We supply hand tools to repair shops and toolrooms, and our customers want a vernier caliper for work too large for a pocket caliper. It will be used every day at the bench and beside the machine, for outside and inside sizes.

1. Measure outside sizes from 0 to 250 mm, including round work of 150 mm diameter across its full diameter.
2. Measure inside sizes from 12 mm upwards.
3. Read to 0.05 mm and to 1/128 inch by eye, without a battery.
4. Let one thumb bring the jaw onto the work in steps of 0.05 mm or finer, over at least the last 4 mm.
5. Slide by hand with no more than 15 N, yet stay where it is put, even with the caliper upright.
6. Let bare fingers fix any setting so that it holds 30 N along the beam.
7. With 10 N at the jaw tips, looseness may change the measured size by no more than 0.02 mm. A toolroom must be able to take up wear.
8. Survive coolant, oil and chips without rusting. The measuring faces must be at least 45 HRC.
9. Fit a drawer 480 mm long and 150 mm wide, and weigh no more than 650 g.
10. We expect to sell 2,000 a year. This is a mid-priced trade tool: cost matters, but not ahead of a trustworthy reading.
11. The maker is a precision machine shop with its own hardening and grinding. It can cut hardened steel only by grinding, and it has no marking laser. There is no money for blanking or forging dies.

**Design reasoning**

The load that matters is small but badly placed. A 10 N push at the jaw tips acts far below the beam that guides the jaw, so a little looseness at the beam becomes a large one at the work. Strength hardly enters; guidance, stiffness and the scales do.

**Jaws and beam**

Round work of 150 mm puts its widest point 75 mm below the beam. I make both jaws 90 mm long, with measuring faces from 24 mm below the guide edge to the tips. For inside sizes I consider a second pair of knife jaws above the beam. They would read directly, but they add two thin edges that must be ground to the same zero. Instead I step the ends of the long jaws into nibs with a 5 mm outer radius. Closed, they measure 10 mm across, so they enter a 12 mm bore. The price is that the user adds 10 mm to the reading.

Beam, slider and carriage are stainless 420, hardened to 53 HRC. Stainless 304 would resist coolant but cannot be hardened by quenching. The beam is 22 mm deep and 4.5 mm thick. At 6 mm it would gain 1.5 × 22 × 420 mm³, or about 107 g, and take the 550 g caliper past its limit. Each jaw is 3.8 mm thick. Its weakest section is the 4.25 mm left at the grinding notch above the nib, where 10 N at the very tip gives 10 × 9.25 / (3.8 × 4.25² / 6) = 8 MPa. Even doubled by the notch, that is far below the 1,000 MPa and more at which the hardened steel yields.

**Keeping the jaw square**

The slider is a one-piece C section. Its lower wall runs on the beam's lower edge, a back wall passes behind and two lips hold it in front. A wavy phosphor bronze gib, 0.3 mm thick, sits above the beam and draws the lower wall against the guide. I estimate its force at 11 N, still to be tested. Acting 40.5 mm from the slider's end, that resists only 11 × 40.5 / 90 = 5 N at the tips. Beyond that the spring would yield, and its 0.3 mm of free height would let the tips move about as much.

So two M2.5 set screws back the gib's outer troughs, 0.01 mm clear. Each works 66 mm from the opposite end of the slider, which leaves 0.01 / 66 × 90 = 0.014 mm at the tips. This is why the slider is long, at 81 mm. A 50 mm slider with its screws in the same proportion would have a 41 mm base and rock 0.022 mm. The same screws take up wear.

An M4 thumb screw bears on the gib's middle trough and pulls the slider the way the gib already does, so locking does not tilt it. At 0.1 N m it presses with about 0.1 / (0.2 × 0.004) = 125 N. With friction of 0.15 on two faces, that holds 37 N.

**The last 4 mm**

A friction roller on the beam would need few parts, but its rim moves as far as the jaw, and an oily beam lets it slip. I use a separate carriage with its own gib and thumb screw. The user locks it and rolls a captive nut on an M4 × 0.5 screw fixed in the slider. The nut is 10.5 mm across, so a 0.05 mm step takes 3.3 mm of rim movement. The feed runs 4.5 mm, from slider against carriage to screw head against nut, so the nut cannot run off.

**Scales on hardened steel**

The shop cannot mark the beam after hardening. If I engraved it before, growth of up to about 0.1 % in the quench would put a 320 mm scale out by 0.3 mm, six vernier steps. So both main scales go on a 0.4 mm nickel silver strip, bonded into a recess in the finished beam. The strip's face lies 0.05 mm below the raised lands, which carry the slider's lips clear of the lines.

Separate vernier plates could avoid the same growth on the slider, but they add pieces and screws. Over only 39 mm, engraving 0.05 % short leaves at most 0.02 mm, so I cut the verniers into the lips. Twenty divisions over 39 mm give 0.05 mm; eight over 15/16 inch give 1/128 inch. The lips are bevelled at 20° to a 0.2 mm edge, which stands at most 0.28 mm above the scale.

**Making 2,000 a year without blanking dies**

Beam and slider start as laser blanks, are milled and drilled soft, then hardened and ground. The wheel needs somewhere to run out, hence the 1.5 mm relief at each jaw root and the notch above each nib. The nibs are ground as a locked pair. The slider's channel is open at both ends for T-slot cutter and wheel. The carriage is milled from flat bar, hardened, tumbled and ground where it slides.

The strip is laser-cut, engraved in one clamping and satin chromed. The gibs are cut from spring-temper strip and formed on a multi-slide. Thumb screws, feed screw and nut are turned from stainless 303. The two ISO 4026 M2.5 × 6 gib screws and the ISO 7045 M2.5 × 3 stop screw are bought.

Assembly starts with bonding the strip, in a jig that takes depth from the lands and zero from the measuring face. The carriage gets its gib, thumb screw and nut, and the feed screw is run through the nut from behind. The slider gets its gib and thumb screw, and the feed screw is driven 6 mm into its lug with thread locker. Both slide on from the tail. The gib screws are turned down until the slider drags, then backed off about 8°, which is 0.01 mm. The stop screw goes in last, behind the tail.

**Against the brief**

1. Outside range: met. The stroke is 280 mm with slider and carriage wholly on the beam, and the jaw faces reach 90 mm down.
2. Inside sizes: met, from just over 10 mm. The notch leaves only 8.5 mm of each 10 mm nib as measuring face.
3. Reading: the divisions give both steps; legibility is to be tested. The scales' numerals are still to be laid out.
4. Fine approach: met, 0.5 mm a turn over 4.5 mm. Reversing costs some 65° of lost motion, 22° of it from the nut's 0.03 mm end play.
5. Sliding force: to be tested. I estimate 3 to 5 N oiled and 11 N dry, against about 1.8 N of moving weight.
6. Locking: to be tested. The calculated 37 N falls to 30 N if oil lowers friction to 0.12, which leaves no margin. Unless bare fingers prove to give more than 0.1 N m, the 8.5 mm thumb screw heads must grow before release.
7. Looseness: to be tested. I calculate 0.014 mm if the gib screws are set as described; they also take up wear.
8. Hardness: met at 53 HRC. The steel is passivated; rust resistance in coolant is to be tested, as is the strip's bond in coolant and oil.
9. Size and mass: met, at 420 mm long, 124.7 mm over jaws and thumb screws, and about 550 g.
10. Volume: the routes need no blanking or forging dies, only small forming tools for the gibs. Cost: not costed; machine hours, above all grinding, and bought parts must be worked out for 2,000 a year before release.
11. Shop limits: met. Hardened steel is cut only by grinding.

Two weaknesses lie outside those targets. At 250 mm open, 10 N bends the beam enough to spread the tips by 1,010 × 250 / (200,000 × 3,800) × 101 = 0.034 mm, so the user should feed lightly. That is two thirds of a vernier step and stays open: either the beam must be deeper than 22 mm, or the buyer, not yet asked, must say whether such a spread is allowed. The 0.03 mm of side play also lets the nibs swing about 0.14 mm each way out of the beam's plane, though not along the measurement.

design.py (build123d, millimetres) builds the pieces and their assembly, and ends with product, the parts list, where each made piece names the folder of its shop programs. Its other words: bodies: what moves as one, the first standing still; joins: how the copies of a body hold; joints: a tree, each at 0 in the pose drawn; after: joints that move first; holds_by: the pair that keeps a setting, or hand, or load; flexible: thin and springy; stops: copies that meet at the end of a range; couples: gears, screws, belts and cables; order: each copy with the way it comes from, and how far; show: about six seconds of the product at work; stands: false if it is held, hung or bolted down; yearly: how many are made in a year; spec: the ratings, loads, sizes and flows of such a product.

FILE: design.py
"""Workshop vernier caliper, 250 mm, with nib jaws and fine feed.

Beam, slider and carriage are drawn lying on their backs: x runs along the beam from the closed
measuring faces, y rises from the guide edge, and z comes forward from the beam's middle plane.
"""
from math import radians, sqrt, tan

from build123d import *


# Jaws
JAW_L, JAW_W = 90, 22
JAW_T = 3.8
TAPER_Y, TAPER_R, SHOULDER_W = -46.5, 50, 7
NIB_R, NIB_L = 5, 10  # ISO 3599 nibs for inside sizes, 10 across the pair
SHOULDER_Y = NIB_L - JAW_L
NOTCH = 1.5  # wheel run-out under the nib's shoulder
RELIEF_W, RELIEF_L, RELIEF_R = 1.5, 24, 1  # wheel run-out at each jaw's root

# Beam
LENGTH, BEAM_W, LAND = 420, 22, 2.5
BEAM_T = 4.5
TAIL_X, PANEL_W = LENGTH - JAW_W, BEAM_W - 2 * LAND
BEAM_CHAMFER = (BEAM_T - JAW_T) / 2  # clears what the wheel leaves in the corners of the channels

# Hard steel takes no engraving and there is no marking laser, so the scales lie on a strip bonded into the ground beam
STRIP_T, BOND, RECESS, STRIP_PLAY = 0.4, 0.05, 0.05, 0.2  # RECESS: the strip's face under the lands
STRIP_L, STRIP_W, STRIP_X = LENGTH - 1, PANEL_W - STRIP_PLAY, TAIL_X - LENGTH / 2
SCALE_Z = BEAM_T / 2 - RECESS
FLOOR_Z = SCALE_Z - STRIP_T - BOND

# Section shared by slider and carriage
TOP_Y, FOOT_Y, LIP = 29, -11.5, 4
BODY_T, PLAY = 8, 0.03  # the channel is ground to the beam
CHANNEL_T = BEAM_T + PLAY
HOOK_RECESS, HOOK_W = 1, 4.25  # takes the gib's hook at each end of the top wall

# Slider
SLIDER_L, BELLY_Y, ROOT_R = 81, -6.5, 2
STEP_Y, RAMP = -10.8, 1.9  # where the body ramps down to the jaw
LUG_L, LUG_R = 8, 40
BEVEL, LIP_EDGE = 20, 0.2  # vernier lips: angle, and thickness at the edge, which stands under 0.3 over the scale
SLIDER_X, SLIDER_END = RELIEF_W + SLIDER_L / 2, RELIEF_W + SLIDER_L
LUG_X = SLIDER_END - LUG_L
SWEEP_X = LUG_X - sqrt(LUG_R**2 - (LUG_R + FOOT_Y - BELLY_Y) ** 2)

# Carriage and fine feed
CARRIAGE_L, GAP = 24, 0.5
CARRIAGE_X = SLIDER_END + GAP + CARRIAGE_L / 2
SLOT_L, SLOT_Y = 13, -1.5
NUT_D, NUT_L, NUT_CHAMFER, FEED_Y = 10.5, SLOT_L - PLAY, 0.5, -7.5
FEED_D, FEED_PITCH, FEED_L, FEED_BORE = 4, 0.5, 29, 5.4  # M4 x 0.5, clear of both cheeks
FEED_SEAT, FEED_CHAMFER, FEED_RELIEF_D, FEED_RELIEF_L = 6, 0.4, 3.2, 1.5
FEED_HEAD_D, FEED_HEAD_H, DRIVE_SLOT = 4.8, 1.5, 0.8  # the slotted head runs in the rear cheek
FEED_DRILL, FEED_TAP, FEED_HOLE = FEED_D - FEED_PITCH, 7, 8  # tap drill, depth of thread and of hole
FEED_TRAVEL = SLIDER_END - FEED_SEAT + FEED_L - (CARRIAGE_X + NUT_L / 2)  # until the head meets the nut

# Gibs, of spring-temper strip
GIB_T, GIB_W, WAVE_R = 0.3, 4, 10
HOOK_R, HOOK_H, HOOK_PLAY = 1, 3, 0.25
SLIDER_WAVES, CARRIAGE_WAVES = 3, 1
SLIDER_FREE, CARRIAGE_FREE = 4, 2  # degrees that each wave is formed further than it sits (11 and 2 N, 5 N of drag)
TIP_Y = BEAM_W + GIB_T
SLIDER_ROOF = TIP_Y + 0.3  # underside of the top wall
CARRIAGE_ROOF = TIP_Y + 0.05  # so close that a cocked carriage bears at its ends, clear of the eased lock screw

# Gib screws: they back the slider gib's outer troughs, and are set to take up rock and wear
SET_D, SET_PITCH, SET_L, SET_KEY, SET_CHAMFER = 2.5, 0.45, 6, 1.3, 0.3  # ISO 4026 M2.5x6
SET_GAP = 0.01  # what is left of the slider's lift off the guide edge
SET_XS = [SLIDER_X + way * (SLIDER_L / 2 - HOOK_RECESS - HOOK_R) * (1 - 1 / SLIDER_WAVES) for way in (-1, 1)]

# Lock screws
LOCK_D, LOCK_PITCH, HEAD_D, HEAD_H, HEAD_CHAMFER = 4, 0.7, 8.5, 4.2, 0.8  # M4
NECK_D, NECK_H, NECK_GAP = 4.5, 1, 0.5
UNDERCUT_D, UNDERCUT_L, TIP_CHAMFER = 3, 1.5, 0.5
SHANK_L = TOP_Y + NECK_GAP - TIP_Y

# End stop behind the tail, in a hole that is tapped through
STROKE = 280
STOP_D, STOP_PITCH, STOP_L, STOP_HEAD_D, STOP_HEAD_H = 2.5, 0.45, 3, 5, 2.1  # ISO 7045 M2.5x3
STOP_X, STOP_Y = CARRIAGE_X + CARRIAGE_L / 2 + STROKE + STOP_HEAD_D / 2, BEAM_W / 2

# Scales, as (pitch, divisions, {every nth tick: its length}); the verniers read 0.05 mm and 1/128 inch
INCH = 25.4
MM_SCALE = (1, 320, {1: 3, 5: 4.5, 10: 6})
INCH_SCALE = (INCH / 16, 208, {1: 2.5, 2: 3.5, 4: 4.5, 16: 6})
MM_VERNIER = (39 / 20, 20, {1: 2.2, 2: 3.4})
INCH_VERNIER = (INCH * 15 / 128, 8, {1: 2.2, 4: 3.4})
ZERO_X, TICK_Y = 22, 3.5
TICK_W, TICK_ANGLE = 0.1, 90  # engraved with a point and wiped black, not laser-marked
TICK_DEPTH = TICK_W / 2 / tan(radians(TICK_ANGLE / 2))


def tick_length(i, lengths):
    return max(length for every, length in lengths.items() if i % every == 0)


def ticks(scale, way):
    """The V-grooves of a scale: a row along x, each running from y = 0 up (way 1) or down (way -1)."""
    pitch, divisions, lengths = scale
    with BuildPart() as grooves:
        for length in lengths.values():
            with BuildSketch(Plane.XZ):
                with Locations([(i * pitch, 0) for i in range(divisions + 1) if tick_length(i, lengths) == length]):
                    Polygon((0, -TICK_DEPTH), (TICK_W, TICK_DEPTH), (-TICK_W, TICK_DEPTH), align=None)
            extrude(amount=-way * length)
    return grooves.part


def jaw_outline():
    """The moving jaw, up to the guide edge; the fixed jaw is its mirror image."""
    with BuildSketch() as jaw:
        with BuildLine():
            Polyline((JAW_W, TAPER_Y), (JAW_W, 0), (RELIEF_W, 0))
            FilletPolyline((RELIEF_W, 0), (RELIEF_W, -RELIEF_L), (0, -RELIEF_L), radius=RELIEF_R)
            Polyline((0, -RELIEF_L), (0, -JAW_L), (NIB_R, -JAW_L), (NIB_R, SHOULDER_Y - NOTCH))
            TangentArc((NIB_R, SHOULDER_Y - NOTCH), (NIB_R, SHOULDER_Y), tangent=(-1, 0))
            Line((NIB_R, SHOULDER_Y), (SHOULDER_W, SHOULDER_Y))
            RadiusArc((SHOULDER_W, SHOULDER_Y), (JAW_W, TAPER_Y), TAPER_R)
        make_face()
    return jaw.sketch


def nib_ring():
    """What the wheel takes off round the nibs."""
    with BuildPart() as ring:
        with BuildSketch():
            with Locations((NIB_R, -JAW_L)):
                Rectangle(NIB_R, NIB_L - NOTCH / 2, align=Align.MIN)
        revolve(axis=Axis.Y)
    return ring.part


def channel(length, roof):
    """The T-slot for beam and gib, with a recess for a hook at each end of the top wall."""
    with BuildPart() as slot:
        Box(length, roof, CHANNEL_T, align=(Align.CENTER, Align.MIN, Align.CENTER))
        with BuildSketch():
            Rectangle(length, TOP_Y, align=(Align.CENTER, Align.MIN))
            with Locations((0, roof)):
                RectangleRounded(length - 2 * HOOK_RECESS, TOP_Y, HOOK_R, align=(Align.CENTER, Align.MIN), mode=Mode.SUBTRACT)
        extrude(amount=HOOK_W / 2, both=True)
        with BuildSketch():
            with Locations((0, BEAM_W / 2)):
                Rectangle(length, BEAM_W - 2 * LIP)
        extrude(amount=BODY_T / 2)
    return slot.part


def lip_place(way):
    """The vernier's zero on the edge of the lower (way -1) or upper (way 1) lip, with z square to the bevel."""
    return Pos(ZERO_X, BEAM_W / 2 + way * (BEAM_W / 2 - LIP), CHANNEL_T / 2 + LIP_EDGE) * Rot(way * BEVEL, 0, 0)


def make_beam():
    with BuildPart() as beam:
        with BuildSketch(Plane.YZ.offset(-JAW_W)) as section:
            Rectangle(BEAM_W, BEAM_T, align=(Align.MIN, Align.CENTER))
            chamfer(section.vertices(), BEAM_CHAMFER)
            with Locations((BEAM_W / 2, FLOOR_Z)):
                Rectangle(PANEL_W, BEAM_T, align=(Align.CENTER, Align.MIN), mode=Mode.SUBTRACT)
        extrude(amount=LENGTH)
        extrude(jaw_outline().mirror(Plane.YZ), JAW_T / 2, both=True)
        add(nib_ring(), mode=Mode.SUBTRACT)
        with Locations((STOP_X, STOP_Y)):
            Hole(STOP_D / 2)
    return beam.part


def make_scale_strip():
    """Graduated face at z = 0."""
    with BuildPart() as strip:
        with Locations((STRIP_X, BEAM_W / 2)):
            Box(STRIP_L, STRIP_W, STRIP_T, align=(Align.CENTER, Align.CENTER, Align.MAX))
        add(Pos(ZERO_X, TICK_Y) * ticks(MM_SCALE, 1), mode=Mode.SUBTRACT)
        add(Pos(ZERO_X, BEAM_W - TICK_Y) * ticks(INCH_SCALE, -1), mode=Mode.SUBTRACT)
    return strip.part


def slider_outline():
    """The slider's body, with the thumb lug that anchors the feed screw."""
    with BuildSketch() as body:
        with BuildLine():
            Polyline((JAW_W, STEP_Y), (RELIEF_W, STEP_Y), (RELIEF_W, TOP_Y), (SLIDER_END, TOP_Y), (SLIDER_END, FOOT_Y), (LUG_X, FOOT_Y))
            RadiusArc((LUG_X, FOOT_Y), (SWEEP_X, BELLY_Y), -LUG_R)
            FilletPolyline((SWEEP_X, BELLY_Y), (JAW_W, BELLY_Y), (JAW_W, STEP_Y), radius=ROOT_R)
        make_face()
    return body.sketch


def make_slider():
    with BuildPart() as slider:
        extrude(slider_outline(), BODY_T / 2, both=True)
        chamfer(slider.edges().filter_by(Axis.X).filter_by_position(Axis.Y, STEP_Y, STEP_Y), RAMP)
        extrude(jaw_outline(), JAW_T / 2, both=True)
        add(nib_ring(), mode=Mode.SUBTRACT)
        add(Pos(SLIDER_X, 0) * channel(SLIDER_L, SLIDER_ROOF), mode=Mode.SUBTRACT)
        for way, vernier in ((-1, MM_VERNIER), (1, INCH_VERNIER)):
            with Locations(lip_place(way) * Pos(SLIDER_X - ZERO_X, way * LIP / 2)):
                Box(SLIDER_L, 2 * LIP, LIP, align=(Align.CENTER, Align.CENTER, Align.MIN), mode=Mode.SUBTRACT)
            add(lip_place(way) * ticks(vernier, way), mode=Mode.SUBTRACT)
        with Locations(Plane((SLIDER_X, TOP_Y, 0), z_dir=(0, 1, 0))):
            Hole(LOCK_D / 2, TOP_Y - SLIDER_ROOF)
        with Locations([Plane((x, TOP_Y, 0), z_dir=(0, 1, 0)) for x in SET_XS]):
            Hole(SET_D / 2, TOP_Y - SLIDER_ROOF)
        with Locations(Plane((SLIDER_END, FEED_Y, 0), z_dir=(1, 0, 0))):
            Hole(FEED_D / 2, FEED_TAP)
            Hole(FEED_DRILL / 2, FEED_HOLE)
    return slider.part


def make_carriage():
    with BuildPart() as carriage:
        with Locations((0, FOOT_Y)):
            Box(CARRIAGE_L, TOP_Y - FOOT_Y, BODY_T, align=(Align.CENTER, Align.MIN, Align.CENTER))
            Box(SLOT_L, SLOT_Y - FOOT_Y, BODY_T, align=(Align.CENTER, Align.MIN, Align.CENTER), mode=Mode.SUBTRACT)
        add(channel(CARRIAGE_L, CARRIAGE_ROOF), mode=Mode.SUBTRACT)
        with Locations(Plane((0, TOP_Y, 0), z_dir=(0, 1, 0))):
            Hole(LOCK_D / 2, TOP_Y - CARRIAGE_ROOF)
        with Locations(Plane((CARRIAGE_L / 2, FEED_Y, 0), z_dir=(1, 0, 0))):
            Hole(FEED_BORE / 2, CARRIAGE_L)
    return carriage.part


def gib_path(length, roof, waves):
    """Corners of a gib's middle line: a hook, troughs on the beam and crests under the top wall, a hook."""
    seat = length / 2 - HOOK_RECESS - HOOK_R  # the end slopes bear where the top wall's flat ends
    half = seat + HOOK_R + HOOK_PLAY + GIB_T / 2
    crest, trough = roof - GIB_T / 2, BEAM_W + GIB_T / 2
    end = crest + (crest - trough) * (half - seat) * waves / seat
    wave = [(seat * (i / waves - 1), trough if i % 2 else crest) for i in range(1, 2 * waves)]
    return [(-half, end + HOOK_H), (-half, end), *wave, (half, end), (half, end + HOOK_H)]


def gib_radii(waves):
    return [HOOK_R, *[WAVE_R] * (2 * waves - 1), HOOK_R]


def make_gib(length, roof, waves):
    corners = gib_path(length, roof, waves)
    with BuildPart() as gib:
        with BuildLine() as middle:
            FilletPolyline(*corners, radius=[r + GIB_T / 2 for r in gib_radii(waves)])
        with BuildSketch(Plane(corners[0], x_dir=(1, 0, 0), z_dir=(0, 1, 0))):
            Rectangle(GIB_T, GIB_W)
        sweep(path=middle.wire())
    return gib.part


def make_slider_gib():
    return make_gib(SLIDER_L, SLIDER_ROOF, SLIDER_WAVES)


def make_carriage_gib():
    return make_gib(CARRIAGE_L, CARRIAGE_ROOF, CARRIAGE_WAVES)


def make_lock_screw():
    """Tip at z = 0."""
    on_end = (Align.CENTER, Align.CENTER, Align.MIN)
    with BuildPart() as screw:
        Cylinder(LOCK_D / 2, SHANK_L - UNDERCUT_L, align=on_end)
        chamfer(screw.edges().sort_by(Axis.Z)[0], TIP_CHAMFER)
        Cylinder(UNDERCUT_D / 2, SHANK_L, align=on_end)
        with Locations((0, 0, SHANK_L)):
            Cylinder(NECK_D / 2, NECK_H, align=on_end)
        with Locations((0, 0, SHANK_L + NECK_H)):
            Cylinder(HEAD_D / 2, HEAD_H, align=on_end)  # knurled on the lathe and drawn plain
        chamfer(screw.edges().filter_by(GeomType.CIRCLE).group_by(SortBy.RADIUS)[-1], HEAD_CHAMFER)
    return screw.part


def make_feed_nut():
    """Tapped through."""
    with BuildPart() as nut:
        Cylinder(NUT_D / 2, NUT_L)  # knurled on the lathe and drawn plain
        chamfer(nut.edges().filter_by(GeomType.CIRCLE), NUT_CHAMFER)
        Hole(FEED_D / 2)
    return nut.part


def make_feed_screw():
    """The tip, at z = 0, sits in the slider's lug; the head ends the feed and keeps the nut on."""
    on_end = (Align.CENTER, Align.CENTER, Align.MIN)
    with BuildPart() as screw:
        Cylinder(FEED_D / 2, FEED_L - FEED_RELIEF_L, align=on_end)
        chamfer(screw.edges().sort_by(Axis.Z)[0], FEED_CHAMFER)
        Cylinder(FEED_RELIEF_D / 2, FEED_L, align=on_end)
        with Locations((0, 0, FEED_L)):
            Cylinder(FEED_HEAD_D / 2, FEED_HEAD_H, align=on_end)
        with Locations((0, 0, FEED_L + FEED_HEAD_H - DRIVE_SLOT)):
            Box(FEED_HEAD_D, DRIVE_SLOT, DRIVE_SLOT, align=on_end, mode=Mode.SUBTRACT)
    return screw.part


def make_gib_screw():
    with BuildPart() as screw:
        Cylinder(SET_D / 2, SET_L, align=(Align.CENTER, Align.CENTER, Align.MAX))
        chamfer(screw.edges().sort_by(Axis.Z)[0], SET_CHAMFER)
        with BuildSketch():
            RegularPolygon(SET_KEY / 2, 6, major_radius=False)
        extrude(amount=-SET_L / 3, mode=Mode.SUBTRACT)
    return screw.part


def make_stop_screw():
    with BuildPart() as screw:
        Cylinder(STOP_HEAD_D / 2, STOP_HEAD_H, align=(Align.CENTER, Align.CENTER, Align.MIN))
        fillet(screw.edges().sort_by(Axis.Z)[-1], STOP_HEAD_H / 2)
        with BuildSketch(Plane.XY.offset(STOP_HEAD_H)):
            for angle in (0, 90):
                Rectangle(STOP_D, STOP_D / 5, rotation=angle)
        extrude(amount=-STOP_HEAD_H / 2, mode=Mode.SUBTRACT)
        Cylinder(STOP_D / 2, STOP_L, align=(Align.CENTER, Align.CENTER, Align.MAX))
    return screw.part


if __name__ == "__main__":
    upright = Pos(0, 0, JAW_L) * Rot(90, 0, 0)
    along_x, along_y, backward = Rot(0, 90, 0), Rot(-90, 0, 0), Rot(180, 0, 0)
    lock_screw, gib_screw = make_lock_screw(), make_gib_screw()
    assembly = Compound(children=[
        upright * make_beam(),  # Beam-1
        upright * Pos(0, 0, SCALE_Z) * make_scale_strip(),  # Scale strip-1
        upright * make_slider(),  # Slider-1
        upright * Pos(SLIDER_X, 0) * make_slider_gib(),  # Slider gib-1
        *[upright * Pos(x, TIP_Y + SET_GAP + SET_L) * along_y * gib_screw for x in SET_XS],  # Gib screw
        upright * Pos(CARRIAGE_X, 0) * make_carriage(),  # Carriage-1
        upright * Pos(CARRIAGE_X, 0) * make_carriage_gib(),  # Carriage gib-1
        *[upright * Pos(x, TIP_Y) * along_y * lock_screw for x in (SLIDER_X, CARRIAGE_X)],  # Lock screw
        upright * Pos(SLIDER_END - FEED_SEAT, FEED_Y) * along_x * make_feed_screw(),  # Feed screw-1
        upright * Pos(CARRIAGE_X, FEED_Y) * along_x * make_feed_nut(),  # Feed nut-1
        upright * Pos(STOP_X, STOP_Y, -BEAM_T / 2) * backward * make_stop_screw(),  # Stop screw-1
    ])


def thread(d, pitch, start, end, male=False):
    return {"male": male, "d": d, "pitch": pitch, "from": start, "to": end}


def lock_joint(name, body, x, roof):
    """Drawn tight; turning it backs it off the gib."""
    return {"name": name, "type": "screw", "on": body, "moves": name, "at": [x, 0, JAW_L + TOP_Y], "axis": [0, 0, 1],
            "pitch": LOCK_PITCH, "range": [0, 360 * (TOP_Y - roof) / LOCK_PITCH], "comes_out": True}


MEASURING_FORCE = 10
GIB_WAY = [[0, 0, -2 * HOOK_H], [SLIDER_L + 10, 0, 0]]  # through the channel, then up onto its hooks
product = {
    "name": "Workshop vernier caliper, 250 mm",
    "yearly": 2000,
    "pieces": {
        "Beam": {"folder": "beam", "material": "stainless steel 420", "finish": "stainless steel"},
        "Scale strip": {"folder": "scale_strip", "material": "nickel silver", "finish": "satin chrome"},
        "Slider": {"folder": "slider", "material": "stainless steel 420", "finish": "stainless steel",
                   "threads": [thread(LOCK_D, LOCK_PITCH, [SLIDER_X, TOP_Y, 0], [SLIDER_X, SLIDER_ROOF, 0]),
                               thread(FEED_D, FEED_PITCH, [SLIDER_END, FEED_Y, 0], [SLIDER_END - FEED_TAP, FEED_Y, 0])]},
        "Carriage": {"folder": "carriage", "material": "stainless steel 420", "finish": "stainless steel",
                     "threads": [thread(LOCK_D, LOCK_PITCH, [0, TOP_Y, 0], [0, CARRIAGE_ROOF, 0])]},
        "Slider gib": {"folder": "slider_gib", "material": "phosphor bronze", "finish": "bronze", "flexible": True},
        "Carriage gib": {"folder": "carriage_gib", "material": "phosphor bronze", "finish": "bronze", "flexible": True},
        "Lock screw": {"folder": "lock_screw", "material": "stainless steel 303", "finish": "stainless steel",
                       "threads": [thread(LOCK_D, LOCK_PITCH, [0, 0, 0], [0, 0, SHANK_L - UNDERCUT_L], True)]},
        "Feed screw": {"folder": "feed_screw", "material": "stainless steel 303", "finish": "stainless steel",
                       "threads": [thread(FEED_D, FEED_PITCH, [0, 0, 0], [0, 0, FEED_L - FEED_RELIEF_L], True)]},
        "Feed nut": {"folder": "feed_nut", "material": "stainless steel 303", "finish": "stainless steel",
                     "threads": [thread(FEED_D, FEED_PITCH, [0, 0, -NUT_L / 2], [0, 0, NUT_L / 2])]},
        "Gib screw": {"bought": "ISO4026 M2.5x6", "material": "stainless steel 304", "finish": "stainless steel"},
        "Stop screw": {"bought": "ISO7045 M2.5x3", "material": "stainless steel 304", "finish": "stainless steel"},
    },
    "bodies": {
        "beam": ["Beam-1", "Scale strip-1", "Stop screw-1"],
        "carriage": ["Carriage-1", "Carriage gib-1"],
        "slider": ["Slider-1", "Slider gib-1", "Gib screw-1", "Gib screw-2", "Feed screw-1"],
        "nut": ["Feed nut-1"],
        "slider lock": ["Lock screw-1"],
        "carriage lock": ["Lock screw-2"],
    },
    "joins": [
        ["Scale strip-1", "Beam-1", "glue"],  # oil-proof epoxy; a jig sets its depth from the lands and its zero from the measuring face
        # Screwed in with removable thread locker
        *[[screw, "Slider-1", "glue"] for screw in ("Feed screw-1", "Gib screw-1", "Gib screw-2")],
        ["Stop screw-1", "Beam-1", "glue"],
    ],
    "joints": [
        lock_joint("slider lock", "slider", SLIDER_X, SLIDER_ROOF),
        lock_joint("carriage lock", "carriage", CARRIAGE_X, CARRIAGE_ROOF),
        {"name": "open", "type": "slide", "on": "beam", "moves": "carriage", "at": [CARRIAGE_X, 0, JAW_L], "axis": [1, 0, 0],
         "range": [0, STROKE], "after": {"slider lock": 180, "carriage lock": 180}, "holds_by": ["Carriage gib-1", "Beam-1"]},
        # The nut runs on the feed screw, and the carriage's cheeks only keep it from moving along
        {"name": "nut", "type": "hinge", "on": "carriage", "moves": "nut", "at": [CARRIAGE_X, 0, JAW_L + FEED_Y], "axis": [1, 0, 0],
         "range": [-360 * GAP / FEED_PITCH, 360 * FEED_TRAVEL / FEED_PITCH], "after": {"slider lock": 180, "open": 50}},
        # The beam guides the slider; its feed is counted from the carriage
        {"name": "feed", "type": "slide", "on": "carriage", "moves": "slider", "at": [SLIDER_X, 0, JAW_L], "axis": [1, 0, 0],
         "range": [-FEED_TRAVEL, GAP], "after": {"slider lock": 180, "open": 50}, "holds_by": ["Slider gib-1", "Beam-1"]},
    ],
    "couples": [{"follows": "feed", "drive": "nut", "ratio": -FEED_PITCH / 360, "between": ["Feed screw-1", "Feed nut-1"]}],
    "stops": [
        {"joint": "open", "at": 0, "between": ["Slider-1", "Beam-1"]},
        {"joint": "open", "at": STROKE, "between": ["Carriage-1", "Stop screw-1"]},
        {"joint": "feed", "at": GAP, "between": ["Slider-1", "Carriage-1"]},
        {"joint": "feed", "at": -FEED_TRAVEL, "between": ["Feed screw-1", "Feed nut-1"]},
        {"joint": "slider lock", "at": 0, "between": ["Lock screw-1", "Slider gib-1"]},
        {"joint": "carriage lock", "at": 0, "between": ["Lock screw-2", "Carriage gib-1"]},
    ],
    "order": [
        {"put": ["Beam-1"]},
        {"put": ["Scale strip-1"], "from": [0, -1, 0], "travel": 10},
        {"group": "carriage", "steps": [
            {"put": ["Carriage-1"]},
            {"put": ["Carriage gib-1"], "path": GIB_WAY},
            {"put": ["Lock screw-2"], "from": [0, 0, 1], "travel": 10},
            {"put": ["Feed nut-1"], "from": [0, 0, -1], "travel": 15},
            {"put": ["Feed screw-1"], "from": [1, 0, 0], "travel": FEED_L + 5}]},
        {"group": "slides", "steps": [
            {"put": ["Slider-1"]},
            {"put": ["Slider gib-1"], "path": GIB_WAY},
            {"put": ["Lock screw-1"], "from": [0, 0, 1], "travel": 10},
            {"put": ["@carriage"], "from": [1, 0, 0], "travel": 10}]},
        {"put": ["@slides"], "from": [1, 0, 0], "travel": LENGTH},
        {"put": ["Gib screw-1", "Gib screw-2"], "from": [0, 0, 1], "travel": 10},
        {"put": ["Stop screw-1"], "from": [0, 1, 0], "travel": 10},
    ],

    "show": [
        {"move": {"slider lock": 180, "carriage lock": 180}, "seconds": 0.6},
        {"move": {"open": 180}, "seconds": 1.6},
        {"move": {"carriage lock": 0}, "seconds": 0.5},
        {"move": {"nut": 1800}, "seconds": 1.6},
        {"move": {"slider lock": 0}, "seconds": 0.5},
        {"move": {"slider lock": 180, "carriage lock": 180}, "seconds": 0.5},
        {"move": {"open": 0, "nut": 0}, "seconds": 1.4},
    ],
    "stands": False,
    "spec": {
        "size": [LENGTH, None, JAW_L + TOP_Y + NECK_GAP + NECK_H + HEAD_H],
        "grams": 550,
        "work": [{"drive": "nut", "by": "finger", "out": "feed", "travel": FEED_TRAVEL + GAP, "newtons": MEASURING_FORCE}],
        "loads": [{"on": "Slider-1", "newtons": MEASURING_FORCE, "way": [1, 0, 0], "at": [0, 0, NIB_L / 2]},
                  {"on": "Beam-1", "newtons": MEASURING_FORCE, "way": [-1, 0, 0], "at": [0, 0, NIB_L / 2]}],
    },
}
